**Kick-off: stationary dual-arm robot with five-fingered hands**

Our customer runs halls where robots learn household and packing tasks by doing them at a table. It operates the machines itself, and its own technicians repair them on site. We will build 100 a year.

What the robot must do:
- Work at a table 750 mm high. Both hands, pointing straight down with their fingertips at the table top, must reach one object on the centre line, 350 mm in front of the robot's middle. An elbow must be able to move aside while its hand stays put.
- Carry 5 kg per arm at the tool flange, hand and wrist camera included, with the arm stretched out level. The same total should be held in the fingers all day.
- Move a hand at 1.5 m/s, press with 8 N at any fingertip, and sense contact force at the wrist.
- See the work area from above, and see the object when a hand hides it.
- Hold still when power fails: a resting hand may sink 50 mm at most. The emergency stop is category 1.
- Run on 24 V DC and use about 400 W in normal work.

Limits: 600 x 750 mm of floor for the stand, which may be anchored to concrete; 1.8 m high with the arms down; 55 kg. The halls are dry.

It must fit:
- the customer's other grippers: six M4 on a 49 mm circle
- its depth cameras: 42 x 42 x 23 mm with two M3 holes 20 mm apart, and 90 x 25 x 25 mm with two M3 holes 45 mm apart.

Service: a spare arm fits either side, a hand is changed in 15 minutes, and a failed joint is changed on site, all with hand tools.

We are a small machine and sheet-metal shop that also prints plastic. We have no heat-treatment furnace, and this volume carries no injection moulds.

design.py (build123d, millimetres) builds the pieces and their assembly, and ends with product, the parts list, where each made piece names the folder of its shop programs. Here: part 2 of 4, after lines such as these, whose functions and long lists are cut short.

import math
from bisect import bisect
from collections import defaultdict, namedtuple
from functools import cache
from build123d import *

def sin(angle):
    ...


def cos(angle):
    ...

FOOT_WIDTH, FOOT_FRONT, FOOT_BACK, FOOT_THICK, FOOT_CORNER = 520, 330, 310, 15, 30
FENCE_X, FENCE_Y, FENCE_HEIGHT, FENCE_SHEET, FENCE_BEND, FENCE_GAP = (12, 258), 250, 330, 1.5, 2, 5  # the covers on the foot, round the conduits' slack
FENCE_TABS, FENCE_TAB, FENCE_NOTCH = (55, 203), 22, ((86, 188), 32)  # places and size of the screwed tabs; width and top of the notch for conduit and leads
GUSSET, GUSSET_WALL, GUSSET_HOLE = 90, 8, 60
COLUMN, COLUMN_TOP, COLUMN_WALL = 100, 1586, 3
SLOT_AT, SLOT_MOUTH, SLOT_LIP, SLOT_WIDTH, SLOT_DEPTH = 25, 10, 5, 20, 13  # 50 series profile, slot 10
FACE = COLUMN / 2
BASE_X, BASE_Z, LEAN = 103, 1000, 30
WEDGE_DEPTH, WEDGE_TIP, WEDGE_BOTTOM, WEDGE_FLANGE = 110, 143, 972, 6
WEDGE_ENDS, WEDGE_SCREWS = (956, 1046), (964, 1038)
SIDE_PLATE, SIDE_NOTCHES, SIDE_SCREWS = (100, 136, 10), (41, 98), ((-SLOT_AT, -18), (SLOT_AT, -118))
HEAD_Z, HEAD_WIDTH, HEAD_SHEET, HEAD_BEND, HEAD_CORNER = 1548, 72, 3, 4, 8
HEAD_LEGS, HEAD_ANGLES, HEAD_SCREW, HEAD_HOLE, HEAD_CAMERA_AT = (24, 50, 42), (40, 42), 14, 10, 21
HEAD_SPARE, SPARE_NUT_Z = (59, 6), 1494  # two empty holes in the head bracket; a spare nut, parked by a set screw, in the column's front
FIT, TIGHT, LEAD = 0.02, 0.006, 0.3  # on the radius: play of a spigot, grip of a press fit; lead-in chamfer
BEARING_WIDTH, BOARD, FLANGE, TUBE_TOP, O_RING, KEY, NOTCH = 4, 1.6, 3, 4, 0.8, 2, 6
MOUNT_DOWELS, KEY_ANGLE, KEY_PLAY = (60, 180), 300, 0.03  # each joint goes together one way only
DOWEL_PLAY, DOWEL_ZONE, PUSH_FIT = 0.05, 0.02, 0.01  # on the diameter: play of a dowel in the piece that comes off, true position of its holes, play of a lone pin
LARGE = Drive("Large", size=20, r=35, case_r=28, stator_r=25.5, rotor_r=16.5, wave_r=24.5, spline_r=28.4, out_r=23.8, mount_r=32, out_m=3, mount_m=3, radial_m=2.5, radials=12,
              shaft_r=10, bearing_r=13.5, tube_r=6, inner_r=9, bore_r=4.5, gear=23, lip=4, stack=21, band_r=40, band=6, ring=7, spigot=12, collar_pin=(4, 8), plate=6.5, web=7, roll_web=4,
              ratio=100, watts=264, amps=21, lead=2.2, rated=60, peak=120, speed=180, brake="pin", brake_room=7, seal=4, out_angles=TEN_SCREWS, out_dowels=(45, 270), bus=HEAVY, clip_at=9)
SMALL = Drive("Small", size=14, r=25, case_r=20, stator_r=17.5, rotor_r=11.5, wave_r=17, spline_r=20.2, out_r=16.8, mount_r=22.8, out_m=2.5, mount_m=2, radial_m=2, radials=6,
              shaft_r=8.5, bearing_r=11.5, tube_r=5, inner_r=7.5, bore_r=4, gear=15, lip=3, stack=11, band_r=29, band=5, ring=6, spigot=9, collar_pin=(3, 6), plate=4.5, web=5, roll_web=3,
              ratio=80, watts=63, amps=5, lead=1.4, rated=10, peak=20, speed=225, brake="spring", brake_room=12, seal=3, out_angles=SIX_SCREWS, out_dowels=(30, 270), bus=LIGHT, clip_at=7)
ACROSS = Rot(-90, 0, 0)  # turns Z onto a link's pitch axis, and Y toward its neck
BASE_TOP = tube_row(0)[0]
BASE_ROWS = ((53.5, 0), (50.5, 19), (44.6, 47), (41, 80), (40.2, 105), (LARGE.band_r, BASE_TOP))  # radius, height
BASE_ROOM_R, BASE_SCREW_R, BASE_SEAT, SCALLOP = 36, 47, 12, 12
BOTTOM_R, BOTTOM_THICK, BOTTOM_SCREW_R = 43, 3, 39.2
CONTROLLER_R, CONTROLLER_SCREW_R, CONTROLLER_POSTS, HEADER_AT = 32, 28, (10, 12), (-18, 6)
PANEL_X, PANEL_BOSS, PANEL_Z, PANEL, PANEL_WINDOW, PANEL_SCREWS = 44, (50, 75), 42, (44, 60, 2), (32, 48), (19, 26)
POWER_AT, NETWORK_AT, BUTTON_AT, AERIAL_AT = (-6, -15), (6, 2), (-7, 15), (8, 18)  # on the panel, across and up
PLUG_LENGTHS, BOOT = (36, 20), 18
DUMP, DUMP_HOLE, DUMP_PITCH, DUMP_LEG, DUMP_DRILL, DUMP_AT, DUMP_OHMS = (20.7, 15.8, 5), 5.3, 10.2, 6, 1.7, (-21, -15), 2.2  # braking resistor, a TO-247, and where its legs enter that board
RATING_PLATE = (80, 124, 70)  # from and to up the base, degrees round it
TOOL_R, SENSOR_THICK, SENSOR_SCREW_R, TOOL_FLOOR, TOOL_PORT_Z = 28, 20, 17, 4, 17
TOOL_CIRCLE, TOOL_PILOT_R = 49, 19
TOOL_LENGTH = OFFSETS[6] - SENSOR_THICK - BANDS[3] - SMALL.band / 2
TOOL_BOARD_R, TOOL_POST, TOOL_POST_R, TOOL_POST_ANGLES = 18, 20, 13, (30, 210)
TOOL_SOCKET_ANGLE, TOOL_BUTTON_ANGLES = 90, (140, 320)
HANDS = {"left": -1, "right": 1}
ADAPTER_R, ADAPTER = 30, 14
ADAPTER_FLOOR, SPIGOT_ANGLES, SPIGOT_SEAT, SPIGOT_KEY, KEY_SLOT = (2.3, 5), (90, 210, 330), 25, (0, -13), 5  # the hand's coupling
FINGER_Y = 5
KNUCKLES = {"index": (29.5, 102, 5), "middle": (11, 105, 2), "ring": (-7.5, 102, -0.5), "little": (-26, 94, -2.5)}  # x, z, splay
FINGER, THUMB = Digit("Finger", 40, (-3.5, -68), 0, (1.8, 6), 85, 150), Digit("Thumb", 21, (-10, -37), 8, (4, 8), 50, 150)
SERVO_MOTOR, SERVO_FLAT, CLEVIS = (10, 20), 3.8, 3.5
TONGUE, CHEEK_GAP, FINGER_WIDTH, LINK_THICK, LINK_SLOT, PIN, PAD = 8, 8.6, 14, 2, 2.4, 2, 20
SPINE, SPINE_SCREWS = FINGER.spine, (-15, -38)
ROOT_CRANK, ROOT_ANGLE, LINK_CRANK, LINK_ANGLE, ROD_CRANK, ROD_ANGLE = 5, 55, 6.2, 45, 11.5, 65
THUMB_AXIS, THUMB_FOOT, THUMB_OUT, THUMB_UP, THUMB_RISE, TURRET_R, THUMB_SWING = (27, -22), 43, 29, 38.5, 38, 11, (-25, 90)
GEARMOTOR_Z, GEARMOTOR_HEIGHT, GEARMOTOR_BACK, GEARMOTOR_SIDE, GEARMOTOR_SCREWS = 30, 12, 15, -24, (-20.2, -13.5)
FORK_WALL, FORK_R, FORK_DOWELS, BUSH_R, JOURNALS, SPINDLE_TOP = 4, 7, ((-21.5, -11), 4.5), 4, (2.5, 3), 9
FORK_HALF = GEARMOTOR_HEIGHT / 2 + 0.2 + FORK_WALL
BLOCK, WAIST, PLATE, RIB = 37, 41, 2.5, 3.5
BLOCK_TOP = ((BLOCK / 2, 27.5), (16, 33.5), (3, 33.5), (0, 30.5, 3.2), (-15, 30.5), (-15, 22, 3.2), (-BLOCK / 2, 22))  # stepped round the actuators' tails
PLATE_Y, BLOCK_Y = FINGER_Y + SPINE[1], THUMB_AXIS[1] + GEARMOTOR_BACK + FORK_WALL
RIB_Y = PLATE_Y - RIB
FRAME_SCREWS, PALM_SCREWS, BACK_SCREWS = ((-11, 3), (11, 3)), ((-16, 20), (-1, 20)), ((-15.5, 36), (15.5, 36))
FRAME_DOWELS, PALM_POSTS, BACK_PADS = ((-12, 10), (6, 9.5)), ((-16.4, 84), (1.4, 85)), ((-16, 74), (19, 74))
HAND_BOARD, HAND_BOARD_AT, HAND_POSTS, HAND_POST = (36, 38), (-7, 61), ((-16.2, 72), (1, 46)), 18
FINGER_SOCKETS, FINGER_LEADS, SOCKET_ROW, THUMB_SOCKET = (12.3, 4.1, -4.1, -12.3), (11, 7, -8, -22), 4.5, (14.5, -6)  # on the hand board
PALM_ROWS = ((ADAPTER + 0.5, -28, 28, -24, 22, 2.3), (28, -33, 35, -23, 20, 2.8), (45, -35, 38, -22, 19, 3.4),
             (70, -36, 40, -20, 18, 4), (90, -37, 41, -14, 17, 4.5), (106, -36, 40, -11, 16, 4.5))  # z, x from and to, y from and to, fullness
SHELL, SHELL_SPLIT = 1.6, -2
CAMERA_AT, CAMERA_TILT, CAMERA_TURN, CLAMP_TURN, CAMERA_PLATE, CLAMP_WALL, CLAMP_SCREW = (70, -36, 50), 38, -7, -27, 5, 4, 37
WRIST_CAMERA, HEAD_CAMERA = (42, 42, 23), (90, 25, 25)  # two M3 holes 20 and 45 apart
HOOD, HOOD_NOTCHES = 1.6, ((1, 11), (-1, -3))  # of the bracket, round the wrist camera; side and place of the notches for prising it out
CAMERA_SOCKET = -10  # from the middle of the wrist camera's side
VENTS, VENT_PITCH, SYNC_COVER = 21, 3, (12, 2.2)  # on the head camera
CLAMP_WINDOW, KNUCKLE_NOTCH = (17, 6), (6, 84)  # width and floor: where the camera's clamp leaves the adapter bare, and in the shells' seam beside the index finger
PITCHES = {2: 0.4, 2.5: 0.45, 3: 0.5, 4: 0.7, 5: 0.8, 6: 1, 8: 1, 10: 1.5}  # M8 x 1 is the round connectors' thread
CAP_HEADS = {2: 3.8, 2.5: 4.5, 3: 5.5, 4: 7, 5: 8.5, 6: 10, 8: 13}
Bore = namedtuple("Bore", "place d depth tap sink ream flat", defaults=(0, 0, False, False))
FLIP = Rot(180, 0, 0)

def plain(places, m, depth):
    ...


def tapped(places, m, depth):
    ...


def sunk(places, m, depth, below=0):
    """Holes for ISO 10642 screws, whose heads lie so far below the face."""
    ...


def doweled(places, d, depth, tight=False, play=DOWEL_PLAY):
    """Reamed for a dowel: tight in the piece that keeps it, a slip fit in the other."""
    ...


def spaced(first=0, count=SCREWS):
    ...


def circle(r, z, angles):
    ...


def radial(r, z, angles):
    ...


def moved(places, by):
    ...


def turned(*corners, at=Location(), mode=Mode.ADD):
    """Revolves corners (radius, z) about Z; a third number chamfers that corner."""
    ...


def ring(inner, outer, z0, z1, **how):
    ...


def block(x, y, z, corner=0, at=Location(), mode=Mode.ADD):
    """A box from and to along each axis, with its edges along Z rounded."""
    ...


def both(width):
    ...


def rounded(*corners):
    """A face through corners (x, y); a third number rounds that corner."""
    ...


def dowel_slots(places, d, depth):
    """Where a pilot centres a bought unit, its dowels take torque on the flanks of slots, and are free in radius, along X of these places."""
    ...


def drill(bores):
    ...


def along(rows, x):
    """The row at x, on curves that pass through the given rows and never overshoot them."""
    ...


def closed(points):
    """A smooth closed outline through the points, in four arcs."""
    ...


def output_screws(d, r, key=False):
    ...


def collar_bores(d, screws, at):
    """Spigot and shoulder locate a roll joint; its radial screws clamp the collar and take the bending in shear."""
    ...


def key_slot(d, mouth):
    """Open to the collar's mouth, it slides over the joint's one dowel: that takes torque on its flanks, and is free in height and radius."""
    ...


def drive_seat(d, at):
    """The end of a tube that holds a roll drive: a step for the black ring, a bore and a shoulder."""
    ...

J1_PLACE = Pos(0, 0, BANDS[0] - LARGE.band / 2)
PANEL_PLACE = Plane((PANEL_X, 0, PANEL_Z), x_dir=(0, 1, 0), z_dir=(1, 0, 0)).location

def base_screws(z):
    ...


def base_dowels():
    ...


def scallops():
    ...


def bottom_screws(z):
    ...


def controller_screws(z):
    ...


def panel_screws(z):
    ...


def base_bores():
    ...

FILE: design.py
@cache
def base_body(face=PANEL_X):
    """The flared column with the flat boss of the connector panel."""
    with BuildPart() as body:
        with BuildSketch(Plane.XZ):
            with BuildLine():
                Spline(*BASE_ROWS)
                Polyline(BASE_ROWS[-1], (0, BASE_TOP), (0, 0), BASE_ROWS[0])
            make_face()
        revolve(axis=Axis.Z)
        half, top = PANEL_BOSS[0] / 2, PANEL_BOSS[1]
        loft([Plane.YZ.offset(x) * rounded((-half - grow, 0), (half + grow, 0), (half + grow, top + grow, 5), (-half - grow, top + grow, 5)) for x, grow in ((26, 0.6), (50, -0.2))])
        block((face, 60), both(120), (-1, BASE_TOP), mode=Mode.SUBTRACT)
    return body.part


def make_base():
    with BuildPart() as base:
        add(base_body())
        turned((0, 0), (BOTTOM_R, 0), (BOTTOM_R, BOTTOM_THICK + 0.2), (BASE_ROOM_R, BOTTOM_THICK + 0.2), (BASE_ROOM_R, BASE_TOP), (0, BASE_TOP), mode=Mode.SUBTRACT)
        drive_seat(LARGE, J1_PLACE)
        drill(scallops())
        block(both(PANEL_WINDOW[0]), both(PANEL_WINDOW[1]), (-14, 1), 5, at=PANEL_PLACE, mode=Mode.SUBTRACT)
        drill(base_bores())
    return base.part


def make_rating_plate():
    """A thin dark plate, stuck round the base above the panel."""
    low, high, angle = RATING_PLATE
    with BuildPart() as plate:
        with BuildSketch(Plane.XZ.rotated((0, 0, -angle / 2))):
            with BuildLine():
                for grow in (0, 0.4):
                    Spline(*((r + grow, z) for r, z in BASE_ROWS))
                for r, z in (BASE_ROWS[0], BASE_ROWS[-1]):
                    Line((r, z), (r + 0.4, z))
            make_face()
            with Locations((0, (low + high) / 2)):
                Rectangle(200, high - low, mode=Mode.INTERSECT)
        revolve(axis=Axis.Z, revolution_arc=angle)
    return plate.part


DUMP_PLACE = Pos(DUMP_AT[0] + DUMP_LEG + DUMP[0] - DUMP_HOLE, DUMP_AT[1], BOTTOM_THICK)


def make_braking_resistor():
    with BuildPart() as resistor:
        block((DUMP_HOLE - DUMP[0], DUMP_HOLE), both(DUMP[1]), (0, DUMP[2]), 0.5)
        drill([Bore(Pos(0, 0, DUMP[2]), 3.6, DUMP[2] + 1)])
    return resistor.part


def bottom_plate_bores():
    return sunk(bottom_screws(0), 2.5, BOTTOM_THICK) + tapped(controller_screws(BOTTOM_THICK), 2.5, BOTTOM_THICK + 1) + tapped([DUMP_PLACE], 3, BOTTOM_THICK + 1)


def make_bottom_plate():
    # Closes the base, carries the controller, and is the braking resistor's heat sink
    with BuildPart() as plate:
        ring(0, BOTTOM_R - 0.3, 0, BOTTOM_THICK)
        drill(bottom_plate_bores())
    return plate.part


def round_board():
    with BuildPart() as board:
        ring(0, CONTROLLER_R, 0, BOARD)
        drill([Bore(p, 2.7, 2 * BOARD) for p in controller_screws(BOARD)])
    return board.part


def make_controller_board():
    with BuildPart() as board:
        add(round_board())
        drill([Bore(Pos(*DUMP_AT, BOARD) * Pos(0, y), DUMP_DRILL, 2 * BOARD) for y in both(DUMP_PITCH)])
    return board.part


def make_computer_module():
    with BuildPart() as module:
        add(round_board())
        block((20, 40), both(80), (0, BOARD), mode=Mode.SUBTRACT)
        block((-18, 10), both(28), (BOARD, BOARD + 2))
        block(both(2.5), (-14, 1.3), (8.7 - CONTROLLER_POSTS[1], 0), at=Pos(*HEADER_AT))  # six pins at 2.54, in the controller's socket
        for k in range(5):
            block((-18 + 6.5 * k, -16 + 6.5 * k), both(28), (BOARD, BOARD + 9))
    return module.part


PANEL_HOLES = ((POWER_AT, 14), (NETWORK_AT, 12), (BUTTON_AT, 8), (AERIAL_AT, 6))


def make_panel():
    with BuildPart() as panel:
        block(both(PANEL[0]), both(PANEL[1]), (0, PANEL[2]), 3)
        drill(plain(panel_screws(PANEL[2]), 2.5, PANEL[2]) + [Bore(Pos(*at, PANEL[2]), d + 0.2, 3) for at, d in PANEL_HOLES])
    return panel.part


def make_panel_part(d, out, behind, mouth=0):
    """A round socket, button or aerial post: a collar on the panel's face, and a threaded body behind it."""
    with BuildPart() as part:
        turned((0, -behind), (d / 2, -behind, LEAD), (d / 2, 0), (d / 2 + 1, 0), (d / 2 + 1, 1.5, LEAD), (d / 2 - 0.5, 1.5), (d / 2 - 0.5, out, LEAD), (0, out))
        if mouth:
            ring(0, mouth / 2, out - 6, out, mode=Mode.SUBTRACT)
    return part.part


def make_panel_nut(d):
    with BuildPart() as nut:
        with BuildSketch():
            RegularPolygon(d / 2 + 1, 6 if d < 12 else 12, major_radius=False)
            Circle(d / 2, mode=Mode.SUBTRACT)
        extrude(amount=2)
    return nut.part


def make_plug(nose, d, length):
    """A keyed push-pull plug with grip rings."""
    with BuildPart() as plug:
        turned((0, -6), (nose / 2 + TIGHT, -6, LEAD), (nose / 2 + TIGHT, 0), (d / 2, 0, LEAD), (d / 2, 0.75 * length), (0.38 * d, length), (0, length))
        for k in range(1, 5):
            ring(d / 2 - 0.4, d, 0.12 * length * k, 0.12 * length * k + 0.8, mode=Mode.SUBTRACT)
    return plug.part


def make_plug_boot():
    with BuildPart() as boot:
        turned((4, 0), (5.6, 0, 0.5), (4.5, BOOT), (4, BOOT))
    return boot.part


# ---------------------------------------------------------------- Tool end
SENSOR_DOWEL, TOOL_DOWEL = Pos(SENSOR_SCREW_R, 0, 0), Pos(0, -TOOL_CIRCLE / 2, 0)  # they clock the sensor and the hand


def tool_ports(angles):
    return radial(TOOL_R, TOOL_PORT_Z, angles)


def tool_housing_bores():
    return (plain(circle(SENSOR_SCREW_R, TOOL_LENGTH, spaced(45, 4)), 4, TOOL_FLOOR) + collar_bores(SMALL, output_screws, Pos(0, 0, -SMALL.band))
            + tapped(tool_ports((TOOL_SOCKET_ANGLE, *TOOL_BUTTON_ANGLES)), 8, 7) + tapped(tool_posts(0), 2, TOOL_FLOOR + 1) + doweled(moved([SENSOR_DOWEL], TOOL_LENGTH), 3, TOOL_FLOOR, True))


def tool_posts(below):
    return moved(circle(TOOL_POST_R, TOOL_LENGTH - TOOL_FLOOR - below, TOOL_POST_ANGLES), FLIP)


def make_tool_board():
    # Ends the joints' bus, reads the buttons, and gives the hand its fused supply and RS-485
    with BuildPart() as board:
        ring(0, TOOL_BOARD_R, 0, BOARD)
        drill([Bore(p, 2.2, 2 * BOARD) for p in circle(TOOL_POST_R, BOARD, TOOL_POST_ANGLES)])
    return board.part


def make_tool_housing():
    """Joins the last roll flange to the force sensor, and carries the tool socket and the two teaching buttons."""
    with BuildPart() as housing:
        turned((SMALL.r, 0, LEAD), (TOOL_R, 0), (TOOL_R, TOOL_LENGTH, 0.5), (10 - FIT, TOOL_LENGTH), (10 - FIT, TOOL_LENGTH + 1.5, LEAD), (6, TOOL_LENGTH + 1.5),
               (6, TOOL_LENGTH - TOOL_FLOOR), (SMALL.r - 1, TOOL_LENGTH - TOOL_FLOOR), (SMALL.r - 1, SMALL.spigot + 0.3), (SMALL.r, SMALL.spigot + 0.3))
        key_slot(SMALL, Location())
        drill(tool_housing_bores())
    return housing.part


def force_sensor_bores():
    return tapped(circle(TOOL_CIRCLE / 2, 0, spaced()), 4, 8) + tapped(moved(circle(SENSOR_SCREW_R, -SENSOR_THICK, spaced(45, 4)), FLIP), 4, 7.5)


def make_force_sensor():
    with BuildPart() as sensor:
        turned((0, 2), (TOOL_PILOT_R - FIT, 2, LEAD), (TOOL_PILOT_R - FIT, 0), (TOOL_R, 0, 0.5), (TOOL_R, -SENSOR_THICK, 0.5), (10, -SENSOR_THICK, LEAD), (10, 2 - SENSOR_THICK), (0, 2 - SENSOR_THICK))
        ring(TOOL_R - 0.6, TOOL_R, -6, -5.2, mode=Mode.SUBTRACT)
        drill(force_sensor_bores())
        dowel_slots([TOOL_DOWEL * Rot(0, 0, 90), SENSOR_DOWEL * Pos(0, 0, -SENSOR_THICK) * FLIP], 3, 4)
    return sensor.part


# ---------------------------------------------------------------- Fingers (Z along the finger, Y toward its back, the pivot at the origin)
LINK_ROOT = (ROOT_CRANK * sin(ROOT_ANGLE), ROOT_CRANK * cos(ROOT_ANGLE))  # y, z on the bracket
LINK_END = (-LINK_CRANK * sin(LINK_ANGLE), LINK_CRANK * cos(LINK_ANGLE))  # on the tip
ROD_END = (-ROD_CRANK * sin(ROD_ANGLE), ROD_CRANK * cos(ROD_ANGLE))  # on the first phalanx
THUMB_PLACE = Plane((0, -THUMB_OUT, THUMB_UP), x_dir=(-1, 0, 0), z_dir=(0, -cos(THUMB_RISE), sin(THUMB_RISE))).location


def belt(*circles):
    """The face round circles (x, y, radius), which are listed counter-clockwise; a negative radius makes a hollow."""
    spans = []
    for (x, y, r), (u, v, s) in zip(circles, circles[1:] + circles[:1]):
        out = math.degrees(math.atan2(v - y, u - x) - math.acos((r - s) / math.hypot(u - x, v - y)))
        spans.append((Vector(x + r * cos(out), y + r * sin(out)), Vector(u + s * cos(out), v + s * sin(out))))
    with BuildSketch() as plan:
        with BuildLine():
            for (a, b), (c, _) in zip(spans, spans[1:] + spans[:1]):
                Line(a, b)
                TangentArc(b, c, tangent=b - a)
        make_face()
    return plan.face()


def side_view(face, width, mode=Mode.ADD):
    return extrude(Plane.YZ.offset(-width / 2) * face, width, dir=(1, 0, 0), mode=mode)


def pin_bores(width, held=(), running=()):
    """Reamed across: tight where the pin is held, with play where the piece turns on it."""
    return [Bore(Pos(width / 2, *at) * Rot(0, 90, 0), d, width + 1, ream=True) for places, d in ((held, PIN - 0.02), (running, PIN + 0.04)) for at in places]


def bracket_pins(digit):
    return pin_bores(TONGUE, [(0, 0), LINK_ROOT, digit.tail])


def bracket_side(digit):
    """From the knuckle's head along the spine's inner face to the lug for the actuator's tail."""
    (y, z), (inner, back) = digit.tail, digit.spine
    return ((back, -5, 4), (7.2, 0, 4), (7.2, 8.6, 2.6), (-3.3, 2.2, 3), (-3.3, -2.6, 3), (inner, -7 if digit.fold else -8.5, 3.2),
            (inner, z + 3, 2.2), (y - 3, z + 3, 2.9), (y - 3, z - 3, 2.9))


def finger_bracket_bores():
    return bracket_pins(FINGER) + tapped([Pos(0, SPINE[1], z) * ACROSS for z in SPINE_SCREWS], 2.5, SPINE[1] - SPINE[0] + 1)


def make_finger_bracket():
    """Carries one finger with its link and actuator."""
    tail = FINGER.tail[1]
    with BuildPart() as bracket:
        side_view(rounded(*bracket_side(FINGER), (0, tail - 3, 2), (SPINE[1], tail + 4.5, 2)), TONGUE)
        block(both(LINK_SLOT), both(20), (-3, 10), mode=Mode.SUBTRACT)
        drill(finger_bracket_bores())
    return bracket.part


CROSS_PIN_PLACE, COVER_SCREW = Pos(0, -6.5, 4.5) * Rot(90, 0, 0), (2.8, 18)


def cover_screw_places(side, above=0):
    return [Pos(side * (TONGUE / 2 + above), *COVER_SCREW) * Rot(0, side * 90, 0)]


def thumb_base_bores():
    return ([b._replace(place=THUMB_PLACE * b.place) for b in bracket_pins(THUMB)] + doweled([FLIP], 2 * JOURNALS[1], SPINDLE_TOP, play=PUSH_FIT)
            + doweled([CROSS_PIN_PLACE], PIN, 12, True) + tapped(cover_screw_places(1), 2, TONGUE + 1))


def make_thumb_base():
    """Is pinned on its spindle, and carries the thumb as a bracket carries a finger."""
    lifted = lambda y, z, r: (*tuple((THUMB_PLACE * Pos(0, y, z)).position)[1:], r)
    heel = (6.5 - THUMB_OUT - THUMB.spine[1] * sin(THUMB_RISE)) / cos(THUMB_RISE)
    with BuildPart() as base:
        side_view(rounded(lifted(THUMB.spine[1], heel, 3.2), *(lifted(*c) for c in bracket_side(THUMB)), (5, 14, 4), (5, 0, 1), (-6.5, 0, 1)), TONGUE)
        block(both(LINK_SLOT), both(20), (-3, 10), at=THUMB_PLACE, mode=Mode.SUBTRACT)
        drill(thumb_base_bores())
    return base.part


def phalanx_bores(digit):
    return pin_bores(FINGER_WIDTH, [ROD_END, (0, digit.first)], [(0, 0)])


def phalanx_body(digit):
    with BuildPart() as body:
        side_view(belt((0.2, 0, 6.8), (1, digit.first, 6), (-13, 17, -6), (*ROD_END, 3)), FINGER_WIDTH)
        fillet(body.edges().filter_by(Axis.X, reverse=True), 1.6)
    return body.part


def phalanx_room(digit):
    """Between the cheeks, under the bridge across the finger's back."""
    with BuildPart() as room:
        block(both(CHEEK_GAP), (-30, 10), (-10, digit.first + 10))
        block(both(CHEEK_GAP), (5, 10), (9.5, digit.first - 6), mode=Mode.SUBTRACT)
    return room.part


def make_phalanx(digit):
    with BuildPart() as phalanx:
        add(phalanx_body(digit))
        add(phalanx_room(digit), mode=Mode.SUBTRACT)
        drill(phalanx_bores(digit))
    return phalanx.part


def tip_bores():
    return pin_bores(TONGUE, [LINK_END], [(0, 0)])


PAD_R, TIP_ROOT, TIP_BACK = 6.2, 8, 5.6
STEM = ((3.5, 0), (3.5, 6), (4, 6.5), (3, PAD - 6), (0, PAD - 6))  # a barbed stem holds the pad


def tip_body(length):
    neck = length - PAD
    with BuildPart() as body:
        side_view(belt((0, 0, 4.2), (0.5, 7.5, 3.6), (*LINK_END, 2.6)), TONGUE)
        turned((0, TIP_ROOT), (PAD_R, TIP_ROOT, 1.2), (PAD_R, neck), *((r, z + neck) for r, z in STEM))
        block(both(2 * PAD_R), (TIP_BACK, 2 * PAD_R), (0, length), mode=Mode.SUBTRACT)
    return body.part


def tip_room():
    with BuildPart() as room:
        block(both(LINK_SLOT), both(20), (-30, 7.3))
    return room.part


def make_tip(length):
    with BuildPart() as tip:
        add(tip_body(length))
        add(tip_room(), mode=Mode.SUBTRACT)
        drill(tip_bores())
    return tip.part


def pad_body():
    with BuildPart() as body:
        with BuildSketch(Plane.XZ):
            add(rounded((0, 0), (PAD_R, 0), (PAD_R, 7, 30), (PAD_R - 1.4, PAD, 4.6), (0, PAD)))
        revolve(axis=Axis.Z)
    return body.part


def make_pad():
    with BuildPart() as pad:
        add(pad_body())
        turned((0, 0), *STEM, mode=Mode.SUBTRACT)
    return pad.part


def link_length(digit):
    return math.dist(LINK_ROOT, (LINK_END[0], LINK_END[1] + digit.first))


def link_bores(digit):
    return [Bore(Pos(x, 0, LINK_THICK), PIN + 0.04, LINK_THICK + 1, ream=True) for x in (0, link_length(digit))]


def make_link(digit):
    """Crosses the first phalanx, so that the tip curls with it."""
    length = link_length(digit)
    with BuildPart() as link:
        with BuildSketch():
            with Locations((0, 0), (length, 0)):
                Circle(2.3)
            Rectangle(length, 2.6, align=(Align.MIN, Align.CENTER))
        extrude(amount=LINK_THICK)
        drill(link_bores(digit))
    return link.part


def bent(point, angle):
    return point[0] * cos(angle) - point[1] * sin(angle), point[0] * sin(angle) + point[1] * cos(angle)


def rod_span(digit, curl):
    return math.dist(digit.tail, bent(ROD_END, curl))


def case_length(digit):
    return math.floor(rod_span(digit, digit.curl) - 3.5)


def make_actuator_case(digit):
    """A 10 x 20 coreless motor, gear, screw and servo board, with a clevis at the tail. A finger's motor lies behind its screw, the thumb's beside it."""
    front, stroke, (d, length) = case_length(digit), rod_span(digit, 0) - rod_span(digit, digit.curl), SERVO_MOTOR
    with BuildPart() as case:
        if digit.fold:
            block(both(12), both(7), (CLEVIS, front), 2)
            extrude(Plane.XY.offset(CLEVIS) * belt((0, 1.5, d / 2), (0, digit.fold, d / 2)), front - length - CLEVIS)
            ring(0, d / 2, front - length, front, at=Pos(0, digit.fold))
        else:
            ring(0, d / 2, CLEVIS + 1, CLEVIS + length + 1)
            block(both(12), (-SERVO_FLAT, d / 2), (CLEVIS + length + 1, front), 3.5)
        side_view(belt((0, 0, 2.8), (0, CLEVIS, 2.8)), 12)
        block(both(TONGUE + 0.1), both(10), (-5, CLEVIS), mode=Mode.SUBTRACT)
        ring(0, 1.78, front - 3, front, mode=Mode.SUBTRACT)
        block(both(5.1), both(5.1), (front - 6 - stroke, front - 3), mode=Mode.SUBTRACT)
        drill(pin_bores(12, running=[(0, 0)]))
    return case.part


def make_actuator_rod(digit):
    nut = case_length(digit) - 3 - rod_span(digit, 0)
    with BuildPart() as rod:
        Cylinder(2.3, CHEEK_GAP - 0.3, rotation=(0, 90, 0))
        ring(0, 1.75, nut, -1.2)
        block(both(5), both(5), (nut - 3, nut))
        drill(pin_bores(CHEEK_GAP, running=[(0, 0)]))
    return rod.part


def gearmotor_place(hand):
    return Pos(hand * THUMB_AXIS[0], THUMB_AXIS[1], GEARMOTOR_Z) * Rot(0, 90 - 90 * hand, 0)


def gearmotor_screws(y=GEARMOTOR_BACK - 8):
    return [Pos(x, y, 0) * Rot(90, 0, 0) for x in GEARMOTOR_SCREWS]


def fork_dowels(hand, y=GEARMOTOR_BACK + FORK_WALL):
    """The fork is turned over for the left hand, and has a row of holes for each."""
    return [Pos(x, y, -hand * FORK_DOWELS[1]) * Rot(90, 0, 0) for x in FORK_DOWELS[0]]


def make_gearmotor_case():
    with BuildPart() as case:
        ring(0, 7.5, *both(GEARMOTOR_HEIGHT))
        block((GEARMOTOR_SIDE, 0), (GEARMOTOR_BACK - 12, GEARMOTOR_BACK), both(GEARMOTOR_HEIGHT), 1)
        ring(0, 5, -GEARMOTOR_SIDE, 46, at=Pos(0, GEARMOTOR_BACK - 6, 0) * Rot(0, -90, 0))
        ring(0, 4.02, *both(GEARMOTOR_HEIGHT), mode=Mode.SUBTRACT)
        ring(0, 6.6, *both(4.1), mode=Mode.SUBTRACT)
        drill([Bore(p, 5.9, 4, flat=True) for p in moved(gearmotor_screws(), 4)] + plain(gearmotor_screws(), 3, 8))
    return case.part


def make_gearmotor_shaft():
    """The worm wheel on its hollow shaft, which drives the thumb's spindle by a flat and carries none of its load."""
    with BuildPart() as shaft:
        ring(JOURNALS[1] + FIT, 3.99, *both(GEARMOTOR_HEIGHT))
        ring(3.5, 6.5, *both(4))
        block(both(3.6), (-3.2, -JOURNALS[0] - FIT), both(GEARMOTOR_HEIGHT))
    return shaft.part


def thumb_fork_bores():
    return (plain(gearmotor_screws(GEARMOTOR_BACK), 3, FORK_WALL) + doweled([p for hand in HANDS.values() for p in fork_dowels(hand, GEARMOTOR_BACK)], 2.5, FORK_WALL)
            + doweled([Pos(0, 0, FORK_HALF)], 2 * BUSH_R, 2 * FORK_HALF, True))


def make_thumb_fork():
    # Screwed and doweled to the palm frame, it carries the thumb's spindle in a bush on each side of the gearmotor
    back = GEARMOTOR_BACK + FORK_WALL
    with BuildPart() as fork:
        extrude(rounded((GEARMOTOR_SIDE, back), (GEARMOTOR_SIDE, back - 7, 2), (-FORK_R, 6, 6), (-FORK_R, -FORK_R, FORK_R - 0.5), (FORK_R, -FORK_R, FORK_R - 0.5),
                        (FORK_R, 5, 6), (-8, back)), FORK_HALF, both=True)
        block(both(60), (-FORK_R, GEARMOTOR_BACK), both(2 * (FORK_HALF - FORK_WALL)), mode=Mode.SUBTRACT)
        drill(thumb_fork_bores())
    return fork.part


SPINDLE_END, SPINDLE_COLLAR = GEARMOTOR_Z - THUMB_FOOT - FORK_HALF - 0.1, GEARMOTOR_Z - THUMB_FOOT + FORK_HALF
SPINDLE_FLAT = (SPINDLE_END + FORK_WALL - 0.7, SPINDLE_COLLAR - FORK_WALL)


def thumb_spindle_bores():
    return tapped([Pos(0, 0, SPINDLE_END) * FLIP], 3, 6.5) + doweled([Pos(0, -JOURNALS[1], CROSS_PIN_PLACE.position.Z) * Rot(90, 0, 0)], PIN, 2 * JOURNALS[1], play=PUSH_FIT)


def spindle_body():
    low, high = (r - 0.01 for r in JOURNALS)
    with BuildPart() as body:
        turned((0, SPINDLE_END), (low, SPINDLE_END, LEAD), (low, SPINDLE_FLAT[0] + 1), (high, SPINDLE_FLAT[0] + 1.5), (high, SPINDLE_COLLAR), (BUSH_R - 0.1, SPINDLE_COLLAR),
               (BUSH_R - 0.1, 0), (JOURNALS[1], 0), (JOURNALS[1], SPINDLE_TOP, LEAD), (0, SPINDLE_TOP))
    return body.part


def make_thumb_spindle():
    # The thumb base stands on its collar, at z = 0
    with BuildPart() as spindle:
        add(spindle_body())
        block(both(8), (-4, -JOURNALS[0]), SPINDLE_FLAT, mode=Mode.SUBTRACT)
        drill(thumb_spindle_bores())
    return spindle.part


def make_bush(r):
    with BuildPart() as bush:
        turned((r + 0.01, 0, 0.2), (BUSH_R, 0, LEAD), (BUSH_R, FORK_WALL), (r + 0.01, FORK_WALL, 0.2))
    return bush.part


# ---------------------------------------------------------------- Palm
def lofted(rows, wall=0, count=12):
    """A smooth body along Z through rows (z, x from and to, y from and to, fullness); with a wall, the room inside it."""
    sections = []
    for k in range(count):
        z = rows[0][0] + (rows[-1][0] - rows[0][0]) * k / (count - 1)
        x0, x1, y0, y1, full = along(rows, z)
        swell = lambda a: (abs(cos(a)) ** full + abs(sin(a)) ** full) ** (-1 / full)
        sections.append(closed([Vector((x0 + x1) / 2 + ((x1 - x0) / 2 - wall) * swell(a) * cos(a), (y0 + y1) / 2 + ((y1 - y0) / 2 - wall) * swell(a) * sin(a), z) for a in spaced(0, 32)]))
    return Solid.make_loft(sections)


def handed(part, hand):
    return part if hand > 0 else mirror(part, Plane.YZ, mode=Mode.PRIVATE)


def knuckle_place(finger, hand=1):
    x, z, splay = KNUCKLES[finger]
    return Pos(hand * x, FINGER_Y, z) * Rot(0, hand * splay, 0)


def palm_side(spots, y, hand=1):
    return [Pos(hand * x, y, z) * Rot(90, 0, 0) for x, z in spots]


def back_side(spots, y, hand=1):
    return [Pos(hand * x, y, z) * ACROSS for x, z in spots]


def spine_screws(finger, hand=1):
    return [knuckle_place(finger, hand) * Pos(0, SPINE[1] + PLATE, z) * ACROSS for z in SPINE_SCREWS]


def frame_screws(z):
    return [Pos(x, y, z) * FLIP for x, y in FRAME_SCREWS]


def frame_dowels():
    return [Pos(x, y, ADAPTER) for x, y in FRAME_DOWELS]


def palm_frame_bores(hand):
    motor = gearmotor_place(hand)
    return (sunk([p for finger in KNUCKLES for p in spine_screws(finger, hand)], 2.5, PLATE) + tapped(back_side(BACK_SCREWS, PLATE_Y + PLATE, hand), 2, 5.5)
            + tapped(back_side(HAND_POSTS + PALM_POSTS, PLATE_Y + PLATE, hand), 2, PLATE + RIB + 1) + tapped(frame_screws(ADAPTER), 4, 9.5)
            + doweled(moved(frame_dowels(), FLIP), 3, 4) + tapped(palm_side(PALM_SCREWS, BLOCK_Y, hand), 2, 5.5)
            + tapped([motor * p for p in gearmotor_screws(GEARMOTOR_BACK + FORK_WALL)], 3, 9) + doweled([motor * p for p in fork_dowels(hand)], 2.5, 4.5, True))


def finger_channel(finger, hand):
    """Across and along a finger: the bed of its bracket between the frame's ribs. The outer two are open to the side."""
    half = TONGUE / 2 + 0.05
    return sorted(hand * x for x in (-12 if finger == "little" else -half, 12 if finger == "index" else half)), (FINGER.tail[1] - 3.2, 4)


def wrist_block(hand):
    return rounded(*((hand * c[0], *c[1:]) for c in (*((x, ADAPTER) for x in both(BLOCK)), *BLOCK_TOP)))


def make_palm_frame(hand):
    # A ribbed plate behind the four finger brackets, on a block at the wrist
    half = BLOCK / 2
    outline = ((-half, ADAPTER), (half, ADAPTER), (half, WAIST, 6), (31, 58, 6), (33.5, 92, 3), (11, 96, 20), (-10, 91, 20), (-29.5, 84, 3), (-28, 52, 6), (-half, WAIST, 6))
    with BuildPart() as frame:
        extrude(Plane.XZ.offset(-RIB_Y) * rounded(*((hand * c[0], *c[1:]) for c in outline)), RIB + PLATE, dir=(0, 1, 0))
        for finger in KNUCKLES:
            block(*finger_channel(finger, hand), (-SPINE[1], 0), 3, at=knuckle_place(finger, hand) * Rot(90, 0, 0), mode=Mode.SUBTRACT)
        extrude(Plane.XZ.offset(-BLOCK_Y) * wrist_block(hand), PLATE_Y - BLOCK_Y, dir=(0, 1, 0))
        drill(palm_frame_bores(hand))
    return frame.part


def spigot_screws(r):
    return radial(r, (ADAPTER_FLOOR[1] + ADAPTER - 1) / 2, SPIGOT_ANGLES)


def adapter_bores():
    heads = circle(TOOL_CIRCLE / 2, ADAPTER - 0.2, spaced())
    return ([Bore(p, 8, ADAPTER - 6.2, flat=True) for p in heads] + plain(heads, 4, ADAPTER) + doweled(moved([TOOL_DOWEL], ADAPTER - 0.2), 3, ADAPTER, True)
            + [Bore(p, 7.5, ADAPTER_R - SPIGOT_SEAT, flat=True) for p in spigot_screws(ADAPTER_R)] + plain(spigot_screws(SPIGOT_SEAT), 4, SPIGOT_SEAT - TOOL_PILOT_R)
            + tapped(radial(ADAPTER_R, ADAPTER / 2, (180 + CLAMP_TURN, -CLAMP_TURN)), 3, 6))

def make_adapter():
    """Stays on the force sensor. The finished hand's spigot goes into it, and is held by three screws from outside."""
    top, (under, floor) = ADAPTER - 0.2, ADAPTER_FLOOR
    with BuildPart() as adapter:
        turned((TOOL_PILOT_R, 0, LEAD), (ADAPTER_R, 0, 0.5), (ADAPTER_R, top, 0.5), (TOOL_PILOT_R, top, 0.5), (TOOL_PILOT_R, floor), (7, floor), (7, under), (TOOL_PILOT_R, under))
        with BuildSketch(Plane.XY.offset(under)), Locations(SPIGOT_KEY):
            SlotOverall(KEY_SLOT, 3 + KEY_PLAY, rotation=90)
        extrude(amount=floor - under, mode=Mode.SUBTRACT)
        drill(adapter_bores())
    return adapter.part


def hand_spigot_bores():
    height = ADAPTER - ADAPTER_FLOOR[1]
    return sunk(frame_screws(ADAPTER_FLOOR[1]), 4, height, 0.3) + doweled([*frame_dowels(), Pos(*SPIGOT_KEY, ADAPTER)], 3, height, True) + tapped(spigot_screws(TOOL_PILOT_R), 4, 7.5)


def make_hand_spigot():
    # The hand's foot: it carries the palm frame, and a dowel clocks it in the adapter's slot
    with BuildPart() as spigot:
        turned((0, ADAPTER_FLOOR[1]), (TOOL_PILOT_R - FIT, ADAPTER_FLOOR[1], 0.5), (TOOL_PILOT_R - FIT, ADAPTER, LEAD), (0, ADAPTER))
        drill(hand_spigot_bores())
    return spigot.part


def hand_board_holes():
    """One board serves both hands."""
    return [(hand * (x - HAND_BOARD_AT[0]), z - HAND_BOARD_AT[1]) for hand in (1, -1) for x, z in HAND_POSTS]


def make_hand_board():
    with BuildPart() as board:
        block(both(HAND_BOARD[0]), both(HAND_BOARD[1]), (0, BOARD), 3)
        drill([Bore(Pos(*at, BOARD), 2.2, 2 * BOARD) for at in hand_board_holes()])
    return board.part


@cache
def palm_body(wall=0):
    """The palm with the ball of the thumb, and the recess in which the thumb swings."""
    x, y = THUMB_AXIS
    reach, top = TURRET_R + 0.6 + min(wall, 1.2), THUMB_FOOT - 0.6
    r = TURRET_R - wall
    with BuildPart() as body:
        block((x - r, x + r), (y - r, SHELL_SPLIT - 3 + r), (15.5 + wall, top + 2), r - 0.5)
        fillet(body.edges().group_by(Axis.Z)[0], r - 3.5)
        add(lofted(PALM_ROWS, wall))
        corner = -reach * math.tan(math.radians(90 + THUMB_SWING[0]) / 2)
        far = corner + 60 * sin(THUMB_SWING[0]), reach - 60 * cos(THUMB_SWING[0])
        extrude(Pos(x, y, top - wall) * rounded((corner, reach, reach), far, (60, far[1]), (60, reach)), 80, mode=Mode.SUBTRACT)
    return body.part


def knuckle_line(back):
    """All beyond a line that runs so far behind the knuckles."""
    line = [(x, z - back, 30) for x, z, _ in KNUCKLES.values()]
    return Plane.XZ * rounded((50, line[0][1] - 4), *line, (-50, line[-1][1] - 9), (-50, 130), (50, 130))


HAND_LEAD_AT, GROMMET_Y, BACK_SEAT, PALM_SEAT, POST_Y = (-21.5, 19.5), 18, PLATE_Y + PLATE + 4, BLOCK_Y - 12, RIB_Y - HAND_POST
THUMB_WINDOW = Pos(*THUMB_AXIS, HAND_BOARD_AT[1] + THUMB_SOCKET[1]) * Rot(0, 0, sum(THUMB_SWING) / 2) * Pos(0, TURRET_R + 1, 0) * ACROSS  # passes the thumb's plug


def shell_lip():
    # Runs inside the seam, so that the two shells can't ride over each other
    with BuildPart() as lip:
        for wall, y in ((SHELL / 2, (-3, -0.5)), (SHELL + 0.25, (-2, 2.5))):
            add(lofted(PALM_ROWS, wall) & block(both(120), [SHELL_SPLIT + c for c in y], (THUMB_FOOT + 2, 76), mode=Mode.PRIVATE))
        add(lofted(PALM_ROWS, SHELL + 1.25), mode=Mode.SUBTRACT)
    return lip.part


@cache
def shell_half(side):
    """side 1 is the back of the hand, -1 the palm. Screws and pads carry each on the frame, from the wrist to the knuckles."""
    if side > 0:
        screws, pads = [(back_side(BACK_SCREWS, BACK_SEAT), 4)], back_side(BACK_PADS, PLATE_Y + PLATE)
    else:
        screws, pads = [(palm_side(PALM_SCREWS, PALM_SEAT), 12), (palm_side(PALM_POSTS, POST_Y - 2.6), 2.6)], palm_side(HAND_POSTS, POST_Y - BOARD - 2)
    with BuildPart() as room:
        add(palm_body(SHELL))
        for r, places, grip in (*((3.6, *row) for row in screws), (2.2, pads, 0)):
            for place in places:
                ring(0, r, -grip, 12, at=place, mode=Mode.SUBTRACT)
    with BuildPart() as shell:
        add(palm_body())
        add(room.part, mode=Mode.SUBTRACT)
        block(both(120), sorted((SHELL_SPLIT + side * 0.15, -side * 60)), (0, 130), mode=Mode.SUBTRACT)
        extrude(knuckle_line(3 if side > 0 else 9), 60, both=True, mode=Mode.SUBTRACT)
        block(both(KNUCKLE_NOTCH[0]), (KNUCKLE_NOTCH[1], 130), (35, 50), 2.8, at=Pos(0, SHELL_SPLIT) * Plane.YZ.location, mode=Mode.SUBTRACT)
        for places, grip in screws:
            drill([Bore(p, 4.48, 12, flat=True) for p in moved(places, 12)] + sunk(places, 2, grip))
        if side > 0:
            seat = back_side([HAND_LEAD_AT], GROMMET_Y)[0]
            ring(0, 4, -4, 0, at=seat)
            drill([Bore(seat * Pos(0, 0, 3), 7.2, 3, flat=True), Bore(seat, 5, 12)])
        else:
            add(shell_lip())
            slot = BUSH_R + 0.4
            block((THUMB_AXIS[0] - slot, THUMB_AXIS[0] + slot), (THUMB_AXIS[1] - slot, 2), (THUMB_FOOT - 4, THUMB_FOOT + SPINDLE_TOP + 1), slot - 0.5, mode=Mode.SUBTRACT)
            block(both(4), (-5, 1), both(5), 1.5, at=THUMB_WINDOW, mode=Mode.SUBTRACT)
    return shell.part


def make_grommet():
    with BuildPart() as grommet:
        turned((1.65, 1.5), (3.4, 1.5, 0.5), (3.4, 0), (2.65, 0), (2.65, -6.5, 0.5), (1.65, -6.5))
    return grommet.part


def make_back_shell(hand):
    return handed(shell_half(1), hand)


def make_palm_shell(hand):
    return handed(shell_half(-1), hand)


SLEEVE_ROWS = ((-64, -10.6, 10.6, -17, 22, 2.6), (-42, -10.6, 10.6, -17, 20, 2.8), (-24, -10, 10, -17, 12, 3), (-8, -9.5, 9.5, -17, 10.2, 3.4))
SLEEVE_FOLDS = (-31, -26)


def make_thumb_cover(side):
    """One half of the sleeve over the thumb's root."""
    with BuildPart() as room:
        add(THUMB_PLACE * lofted(SLEEVE_ROWS, 1.3, 8))
        ring(0, 3.3, 0, 10, at=cover_screw_places(1)[0], mode=Mode.SUBTRACT)
    with BuildPart() as cover:
        add(THUMB_PLACE * lofted(SLEEVE_ROWS, 0, 8))
        for z in SLEEVE_FOLDS:
            add(THUMB_PLACE * lofted(tuple((z + end, *along(SLEEVE_ROWS, z + end)) for end in both(2)), -0.6, 2))
        add(room.part, mode=Mode.SUBTRACT)
        block(both(2 * TURRET_R), (-80, TURRET_R), (0, 80), TURRET_R - 0.1, mode=Mode.INTERSECT)
        block((-20, 0.15), both(200), (-1, 90), mode=Mode.SUBTRACT)
        drill([Bore(p, 4.48, 6, flat=True) for p in cover_screw_places(1, 8.6)] + sunk(cover_screw_places(1, 2.6), 2, 3)
              + [Bore(CROSS_PIN_PLACE * Pos(0, 0, 20), 4, 20, flat=True)])
    return handed(cover.part, side)


# ---------------------------------------------------------------- Cameras
def camera_place(hand=1):
    """The middle of the wrist camera's glass, looking along Z."""
    return Pos(hand * CAMERA_AT[0], *CAMERA_AT[1:]) * Rot(0, 0, hand * CAMERA_TURN) * Rot(0, -hand * CAMERA_TILT, 0)


def wrist_camera_screws(behind=0):
    return [Pos(0, y, -WRIST_CAMERA[2] - behind) * FLIP for y in both(20)]


def clamp_screws(x):
    return [Pos(x, y, ADAPTER / 2) * Rot(0, -90, 0) for y in both(2 * CLAMP_SCREW)]


def clamp_half(ear):
    with BuildPart() as half:
        ring(0, ADAPTER_R + CLAMP_WALL, 0, ADAPTER)
        block((-ear, ear), both(2 * CLAMP_SCREW + 9), (0, ADAPTER), 2)
        block((-60, 0.5), both(120), (0, ADAPTER), mode=Mode.SUBTRACT)
    return half.part


@cache
def camera_bracket():
    side, back, turn = WRIST_CAMERA[0] / 2, -WRIST_CAMERA[2], Rot(0, 0, CLAMP_TURN)
    with BuildPart() as bracket:
        add(turn * clamp_half(9))
        with BuildSketch(Plane(turn * Pos(8, 0, ADAPTER / 2) * Plane.YZ.location)):
            Rectangle(2 * (ADAPTER_R + CLAMP_WALL), ADAPTER)
        with BuildSketch(Plane(camera_place() * Pos(-side - 0.3, 0, (back - CAMERA_PLATE - 2) / 2) * Plane.YZ.location)):
            Rectangle(2 * side, CAMERA_PLATE - 2 - back)
        loft(ruled=True)
        block(both(2 * (side + HOOD)), both(2 * (side + HOOD)), (back - CAMERA_PLATE, -3), 2, at=camera_place())
        block(both(2 * side + 0.6), both(2 * side + 0.6), (back, 0), 3, at=camera_place(), mode=Mode.SUBTRACT)
        block(both(14), (-side - 2 * HOOD, 0), (back + 5, 0), at=camera_place() * Pos(CAMERA_SOCKET, 0), mode=Mode.SUBTRACT)  # for the camera's plug
        for wall, y in HOOD_NOTCHES:
            block(both(5), both(6), both(4), 2, at=camera_place() * Pos(wall * (side + 1), y, -3) * Rot(0, 90, 0), mode=Mode.SUBTRACT)
        ring(0, ADAPTER_R, -1, ADAPTER + 8.5, mode=Mode.SUBTRACT)
        add(palm_body(-0.8), mode=Mode.SUBTRACT)
        drill(plain([camera_place() * p for p in wrist_camera_screws(CAMERA_PLATE)], 3, CAMERA_PLATE) + [Bore(turn * p, 4, 7, flat=True) for p in clamp_screws(0.5)])
    return bracket.part


def make_camera_bracket(hand):
    return handed(camera_bracket(), hand)


CLOCKING_SCREW = radial(ADAPTER_R + CLAMP_WALL, ADAPTER / 2, [180])  # sets the camera's place round the wrist


def make_camera_clamp():
    with BuildPart() as clamp:
        add(Rot(0, 0, 180) * clamp_half(5.5))
        ring(0, ADAPTER_R, 0, ADAPTER, mode=Mode.SUBTRACT)
        for place in radial(ADAPTER_R, 0, (120, 240)):
            block((-2 * ADAPTER, -CLAMP_WINDOW[1]), both(CLAMP_WINDOW[0]), (-3, CLAMP_WALL + 0.5), 3, at=place, mode=Mode.SUBTRACT)
        drill(plain(clamp_screws(-5.5) + CLOCKING_SCREW, 3, 5))
    return clamp.part


def make_wrist_camera():
    with BuildPart() as camera:
        block(both(WRIST_CAMERA[0]), both(WRIST_CAMERA[1]), (-WRIST_CAMERA[2], 0), 4)
        chamfer(camera.edges().group_by(Axis.Z)[-1], 0.8)
        block(both(38), both(38), (-1, 0), 3, mode=Mode.SUBTRACT)
        drill(tapped(wrist_camera_screws(), 3, 4))
    return camera.part


def make_camera_glass(width, height, corner, lenses):
    with BuildPart() as glass:
        block(both(width), both(height), (-1, 0), corner)
        for at in lenses:
            turned((0, -0.6), (3, -0.6), (4.5, 0), (0, 0), at=Pos(*at), mode=Mode.SUBTRACT)
    return glass.part


HEAD_SOCKET, USB_C = Pos(-HEAD_CAMERA[0] / 2, 0, -18) * Rot(0, -90, 0), (2.4, 8.25)  # the shell of a USB-C plug


def head_camera_screws(behind=0):
    return [Pos(x, 0, -HEAD_CAMERA[2] - behind) * FLIP for x in both(45)]


def make_head_camera():
    width, height, depth = HEAD_CAMERA
    with BuildPart() as camera:
        block(both(width), both(height), (-depth, 0), 12)
        fillet(camera.edges().group_by(Axis.Z)[0], 2)
        block(both(width - 4), both(height - 4), (-1, 0), 10, mode=Mode.SUBTRACT)
        with Locations((0, 0, 6.5 - depth)), GridLocations(VENT_PITCH, height, VENTS, 2):
            Box(1.7, 5, 4.5, mode=Mode.SUBTRACT)
        cover = Pos(0, height / 2, 2 - depth) * ACROSS
        block(both(SYNC_COVER[0] + 0.8), both(SYNC_COVER[1] + 0.8), (-1.2, 0), 1, at=cover, mode=Mode.SUBTRACT)
        block(both(SYNC_COVER[0]), both(SYNC_COVER[1]), (-1.2, -0.4), 0.6, at=cover)
        block(both(USB_C[0]), both(USB_C[1]), (-7, 0), 1.1, at=HEAD_SOCKET, mode=Mode.SUBTRACT)
        drill(tapped(head_camera_screws(), 3, 4))
    return camera.part


def make_usb_plug():
    """Angled, with its lead leaving along -Y."""
    with BuildPart() as plug:
        block(both(8), (-14, 5), (0, 9), 3)
        chamfer(plug.edges().group_by(Axis.Z)[-1], 1.5)
        block(both(USB_C[0] + 2 * TIGHT), both(USB_C[1] + 2 * TIGHT), (-6.5, 0), 1.1)
    return plug.part


def head_legs():
    """The start of each flat of the head bracket, on its inner face: Y runs along the flat, and Z points away from the metal."""
    places = [Location()]
    for leg, angle in zip(HEAD_LEGS, HEAD_ANGLES):
        places.append(places[-1] * Pos(0, leg, HEAD_BEND) * Rot(angle, 0, 0) * Pos(0, 0, -HEAD_BEND))
    return places


def make_head_bracket():
    half, legs = HEAD_WIDTH / 2, head_legs()
    with BuildPart() as bracket:
        for k, (place, length) in enumerate(zip(legs, HEAD_LEGS)):
            start, end = [HEAD_CORNER] * (k == 0), [HEAD_CORNER] * (k == 2)
            extrude(place * rounded((-half, 0, *start), (half, 0, *start), (half, length, *end), (-half, length, *end)), -HEAD_SHEET)
        for place, length, angle in zip(legs, HEAD_LEGS, HEAD_ANGLES):
            with BuildSketch(Plane(place * Pos(0, length, -HEAD_SHEET / 2) * ACROSS)):
                Rectangle(HEAD_WIDTH, HEAD_SHEET)
            revolve(axis=Axis((place * Pos(0, length, HEAD_BEND)).position, (1, 0, 0)), revolution_arc=angle)
        drill(plain([Pos(x, HEAD_SCREW) for x in both(2 * SLOT_AT)], 6, HEAD_SHEET) + plain([legs[2] * Pos(x, HEAD_CAMERA_AT) for x in both(45)], 3, HEAD_SHEET)
              + plain([legs[1] * Pos(0, HEAD_HOLE)], 5, HEAD_SHEET) + plain([Pos(x, HEAD_SPARE[1]) for x in both(HEAD_SPARE[0])], 3, HEAD_SHEET))
    return bracket.part


# ---------------------------------------------------------------- Stand
def column_section():
    quarters = lambda corners: [[(x * cos(a) - y * sin(a), x * sin(a) + y * cos(a), r) for x, y, r in corners] for a in spaced(0, 4)]
    mouth, wide, lip, floor, inner = SLOT_MOUTH / 2, SLOT_WIDTH / 2, FACE - SLOT_LIP, FACE - SLOT_DEPTH, FACE - COLUMN_WALL
    half = [(FACE, -mouth, 1), (lip, -mouth, 0.5), (lip, -wide, 0.5), (floor + 4, -wide, 1), (floor, -mouth - 1, 1)]
    slot = half + [(x, -y, r) for x, y, r in half[::-1]]
    outline = sum(quarters([(x, y + at, r) for at in (-SLOT_AT, SLOT_AT) for x, y, r in slot] + [(FACE, FACE, 3)]), [])
    bay, boss, web = SLOT_AT - wide - COLUMN_WALL, SLOT_AT - 8.5, floor - COLUMN_WALL
    middle = sum(quarters([(web + 1, -boss, 2), (web + 5.5, -bay, 2), (inner, -bay, 2), (inner, bay, 2), (web + 5.5, bay, 2), (web + 1, boss, 2), (boss, boss, 8)]), [])
    near = SLOT_AT + wide + COLUMN_WALL
    return outline, [middle, *quarters([(near, near, 1.5), (inner, near, 1.5), (inner, inner, 1.5), (near, inner, 1.5)])]


def column_screws(z):
    return [Pos(x, y, z) * FLIP for x in both(2 * SLOT_AT) for y in both(2 * SLOT_AT)]


def column_bores():
    return tapped(column_screws(0), 10, 24)


def make_column():
    outline, voids = column_section()
    with BuildPart() as column:
        with BuildSketch():
            add(rounded(*outline))
            add([rounded(*void) for void in voids], mode=Mode.SUBTRACT)
        extrude(amount=COLUMN_TOP - FOOT_THICK)
        drill(column_bores())
    return column.part


def foot_cover_screws(z, sides=(-1, 1)):
    return [Pos(side * x, y, z) for side in sides for x in FENCE_TABS for y in both(2 * FENCE_Y + FENCE_TAB)]


def foot_bores():
    gussets = [Pos(x, y, FOOT_THICK) for x in both(2 * SLOT_AT) for y in both(2 * (FACE + GUSSET_HOLE))]
    return sunk(column_screws(0), 10, FOOT_THICK, 0.3) + tapped(gussets + foot_cover_screws(FOOT_THICK), 6, FOOT_THICK + 2)


def anchor_places():
    return [Pos(x, y, FOOT_THICK) for x in both(FOOT_WIDTH - 2 * FOOT_CORNER) for y in (FOOT_CORNER - FOOT_FRONT, FOOT_BACK - FOOT_CORNER)]


def make_anchor():
    # A concrete screw with a flanged hexagon head, drawn down to the floor only
    with BuildPart() as anchor:
        with BuildSketch():
            RegularPolygon(9, 6, major_radius=False)
        extrude(amount=11)
        turned((0, -FOOT_THICK), (7, -FOOT_THICK), (7, 0), (14, 0), (14, 2.5, 1), (0, 2.5))
    return anchor.part


def make_foot():
    # Reaches forward under the table, and is anchored to the floor at each corner
    with BuildPart() as foot:
        block(both(FOOT_WIDTH), (-FOOT_FRONT, FOOT_BACK), (0, FOOT_THICK), FOOT_CORNER)
        with Locations(*anchor_places()):
            Hole(8)
        drill(foot_bores())
    return foot.part


def make_foot_cover(hand):
    """Walls in the slack of one arm's conduit. Both covers are bent from the same blank, to opposite hands."""
    with BuildPart() as cover:
        for inset, mode in ((0, Mode.ADD), (FENCE_SHEET, Mode.SUBTRACT)):
            block(both(2 * (FENCE_X[1] - inset)), both(2 * (FENCE_Y - inset)), (FENCE_GAP, FENCE_HEIGHT), FENCE_BEND + FENCE_SHEET - inset, mode=mode)
        block((-300, FENCE_X[0]), both(600), (0, FENCE_HEIGHT + 1), mode=Mode.SUBTRACT)
        block(FENCE_NOTCH[0], (0, 300), (0, FENCE_NOTCH[1]), mode=Mode.SUBTRACT)
        for end in (-1, 1):
            tab = rounded(*((end * y, *rest) for y, *rest in (
                (FENCE_Y - FENCE_SHEET, 0, FENCE_BEND + FENCE_SHEET), (FENCE_Y + FENCE_TAB, 0), (FENCE_Y + FENCE_TAB, FENCE_SHEET), (FENCE_Y, FENCE_SHEET, FENCE_BEND),
                (FENCE_Y, FENCE_GAP + 3), (FENCE_Y - FENCE_SHEET, FENCE_GAP + 3))))
            for x in FENCE_TABS:
                extrude(Plane.YZ.offset(x - FENCE_TAB / 2) * tab, FENCE_TAB, dir=(1, 0, 0))
        drill(plain(foot_cover_screws(FENCE_SHEET, (1,)), 6, FENCE_SHEET))
    return handed(cover.part, -hand)


def make_gusset():
    # A stock corner bracket for the profile
    with BuildPart() as gusset:
        side_view(rounded((0, 0), (0, GUSSET), (-GUSSET_WALL, GUSSET), (-GUSSET, GUSSET_WALL), (-GUSSET, 0)), GUSSET)
        block(both(GUSSET - 10), (-GUSSET - 1, -GUSSET_WALL), (GUSSET_WALL, GUSSET), mode=Mode.SUBTRACT)
        drill(plain([p for x in both(2 * SLOT_AT) for p in (Pos(x, -GUSSET_HOLE, GUSSET_WALL), Pos(x, -GUSSET_WALL, GUSSET_HOLE) * Rot(90, 0, 0))], 6, GUSSET_WALL))
    return gusset.part


WEDGE_PLACE = Pos(FACE, 0, BASE_Z)
SLOPE = Pos(BASE_X - FACE, 0, 0) * Rot(0, LEAN, 0)  # the arm's base on its wedge


def slope_height(x):
    return (BASE_X - FACE - x) * sin(LEAN) / cos(LEAN)


def wedge_screws():
    return [Pos(WEDGE_FLANGE, y, z - BASE_Z) * Plane.YZ.location for y in both(2 * SLOT_AT) for z in WEDGE_SCREWS]


def wedge_bores():
    return plain(wedge_screws(), 6, WEDGE_FLANGE) + tapped([SLOPE * p for p in base_screws(0)], 5, 9.3) + doweled([SLOPE * p for p in base_dowels()], 5, 10, True)


def make_wedge():
    tip, bottom, (low, high) = WEDGE_TIP - FACE, WEDGE_BOTTOM - BASE_Z, (z - BASE_Z for z in WEDGE_ENDS)
    with BuildPart() as wedge:
        with BuildSketch(Plane.XZ):
            Polygon((0, low), (WEDGE_FLANGE, low), (WEDGE_FLANGE, bottom), (tip, bottom), (tip, slope_height(tip)),
                    (WEDGE_FLANGE, slope_height(WEDGE_FLANGE)), (WEDGE_FLANGE, high), (0, high), align=None)
        extrude(amount=WEDGE_DEPTH / 2, both=True)
        drill(wedge_bores() + [end for b in wedge_bores() if b.ream for end in (Bore(b.place, b.d, b.depth + 0.5, flat=True), Bore(b.place, 4.8, b.depth + 1))])
    return wedge.part


def side_plate_bores():
    return sunk([Pos(*at, SIDE_PLATE[2]) for at in SIDE_SCREWS], 6, SIDE_PLATE[2])


def make_side_plate():
    width, height, thick = SIDE_PLATE
    with BuildPart() as plate:
        with BuildSketch():
            RectangleRounded(width, height, 4, align=(Align.CENTER, Align.MAX))
            with Locations(*[(x, -down) for x in both(width) for down in SIDE_NOTCHES]):
                SlotOverall(30, 10, mode=Mode.SUBTRACT)
        extrude(amount=thick)
        drill(side_plate_bores())
    return plate.part


def make_sleeve(thick, height):
    """A film or band round the column."""
    with BuildPart() as sleeve:
        block(both(COLUMN + 2 * thick), both(COLUMN + 2 * thick), (0, height), 3 + thick)
        block(both(COLUMN), both(COLUMN), (0, height), 3, mode=Mode.SUBTRACT)
    return sleeve.part


def make_column_tie():
    with BuildPart() as tie:
        add(make_sleeve(1.5, 4.8))
        block((18, 24), (-FACE - 6, -FACE - 1), (-2, 7))
        block((18.6, 23.4), (-FACE - 3, -FACE - 1.5), (-110, 0))
    return tie.part


def make_coupler():
    with BuildPart() as coupler:
        block(both(22), both(14), (0, 54), 4)
        chamfer(coupler.edges().filter_by(Plane.XY), 2)
        block(both(10), both(8), (54, 76), 2)
    return coupler.part


def make_splice():
    with BuildPart() as splice:
        block(both(24), both(20), both(10), 1.5)
        with Locations((0, 1, 5.5)), GridLocations(7.5, 0, 3, 1):
            Box(5.5, 16, 2)  # levers
    return splice.part


CONDUIT, STRAP_WIDTH, GUIDE_PLAY = 25, 12, 2  # the conduit is drawn without its ribs


def make_strap(r, reach, play=GUIDE_PLAY):
    """Hook-and-loop tape round a link of radius r and the conduit, whose middle lies at reach. With play, the conduit slides through it."""
    with BuildPart() as strap:
        for grow, mode in ((1.2, Mode.ADD), (0, Mode.SUBTRACT)):
            extrude(belt((0, 0, r + grow), (reach, 0, CONDUIT / 2 + play + grow)), STRAP_WIDTH / 2, both=True, mode=mode)
    return strap.part


# ---------------------------------------------------------------- Standard parts
def make_screw(standard, m, length):
    shank = ((0, -length), (m / 2, -length, 0.1 * m))
    head, top = {"ISO4762": (((m / 2, 0), (CAP_HEADS.get(m, 0) / 2, 0), (CAP_HEADS.get(m, 0) / 2, m, 0.1 * m)), m),
                 "ISO10642": (((m / 2, -0.62 * m), (1.12 * m, 0)), 0),
                 "ISO7380": (((m / 2, 0), (0.875 * m, 0), (0.875 * m, 0.1 * m), (0.7 * m, 0.35 * m), (0.4 * m, 0.55 * m)), 0.55 * m),
                 "ISO4026": (((m / 2, 0),), 0)}[standard]
    with BuildPart() as screw:
        turned(*shank, *head, (0, top))
        with BuildSketch(Plane.XY.offset(top)):
            RegularPolygon((0.4 if standard == "ISO4762" else 0.3) * m, 6, major_radius=False)
        extrude(amount=-0.45 * m, mode=Mode.SUBTRACT)
    return screw.part


def make_slot_nut():
    with BuildPart() as nut:
        extrude(Plane.XZ * rounded((-9.5, 0), (-9.5, -3), (-6, -6.5), (6, -6.5), (9.5, -3), (9.5, 0), (4.8, 0), (4.8, 3), (-4.8, 3), (-4.8, 0)), 10, both=True)
        Hole(3)
    return nut.part


def make_pin(length, d=PIN):
    with BuildPart() as pin:
        turned((0, 0), (d / 2, 0, 0.1 * d), (d / 2, length, 0.1 * d), (0, length))
    return pin.part


def post_thread(length):
    return min(length - 0.8, 4.2)


def make_post(m, length, stud):
    """A hexagon spacer with a stud below and a thread above."""
    with BuildPart() as post:
        with BuildSketch():
            RegularPolygon(0.85 * m, 6, major_radius=False)
        extrude(amount=length)
        ring(0, m / 2, -stud, 0)
        ring(0, m / 2, length - post_thread(length), length, mode=Mode.SUBTRACT)
    return post.part


def make_insert():
    with BuildPart() as insert:
        ring(1.5, 2, -6, 0)
    return insert.part


# ---------------------------------------------------------------- Parts list
PIECES, TOLERANCES = {}, {}
WHITE, SILVER = "#eceef0 paint", "aluminium"
AL, AL_HARD, AL_CAST, STEEL, MILD_STEEL = "aluminium 6061-T6", "aluminium 7075-T6", "aluminium A356", "alloy steel 42CrMo4", "mild steel S235"  # the foundry delivers base and links in T6


def thread(place, d, length, male=False, pitch=None):
    return {"male": male, "d": d, "pitch": pitch or PITCHES[d], "from": point(place), "to": point(place, 0, 0, -length)}


def point(place, x=0, y=0, z=0):
    return [round(c, 4) for c in (place * Pos(x, y, z)).position]


def way(place, x=0, y=0, z=1):
    return [round(c, 7) for c in ((place * Pos(x, y, z)).position - place.position).normalized()]
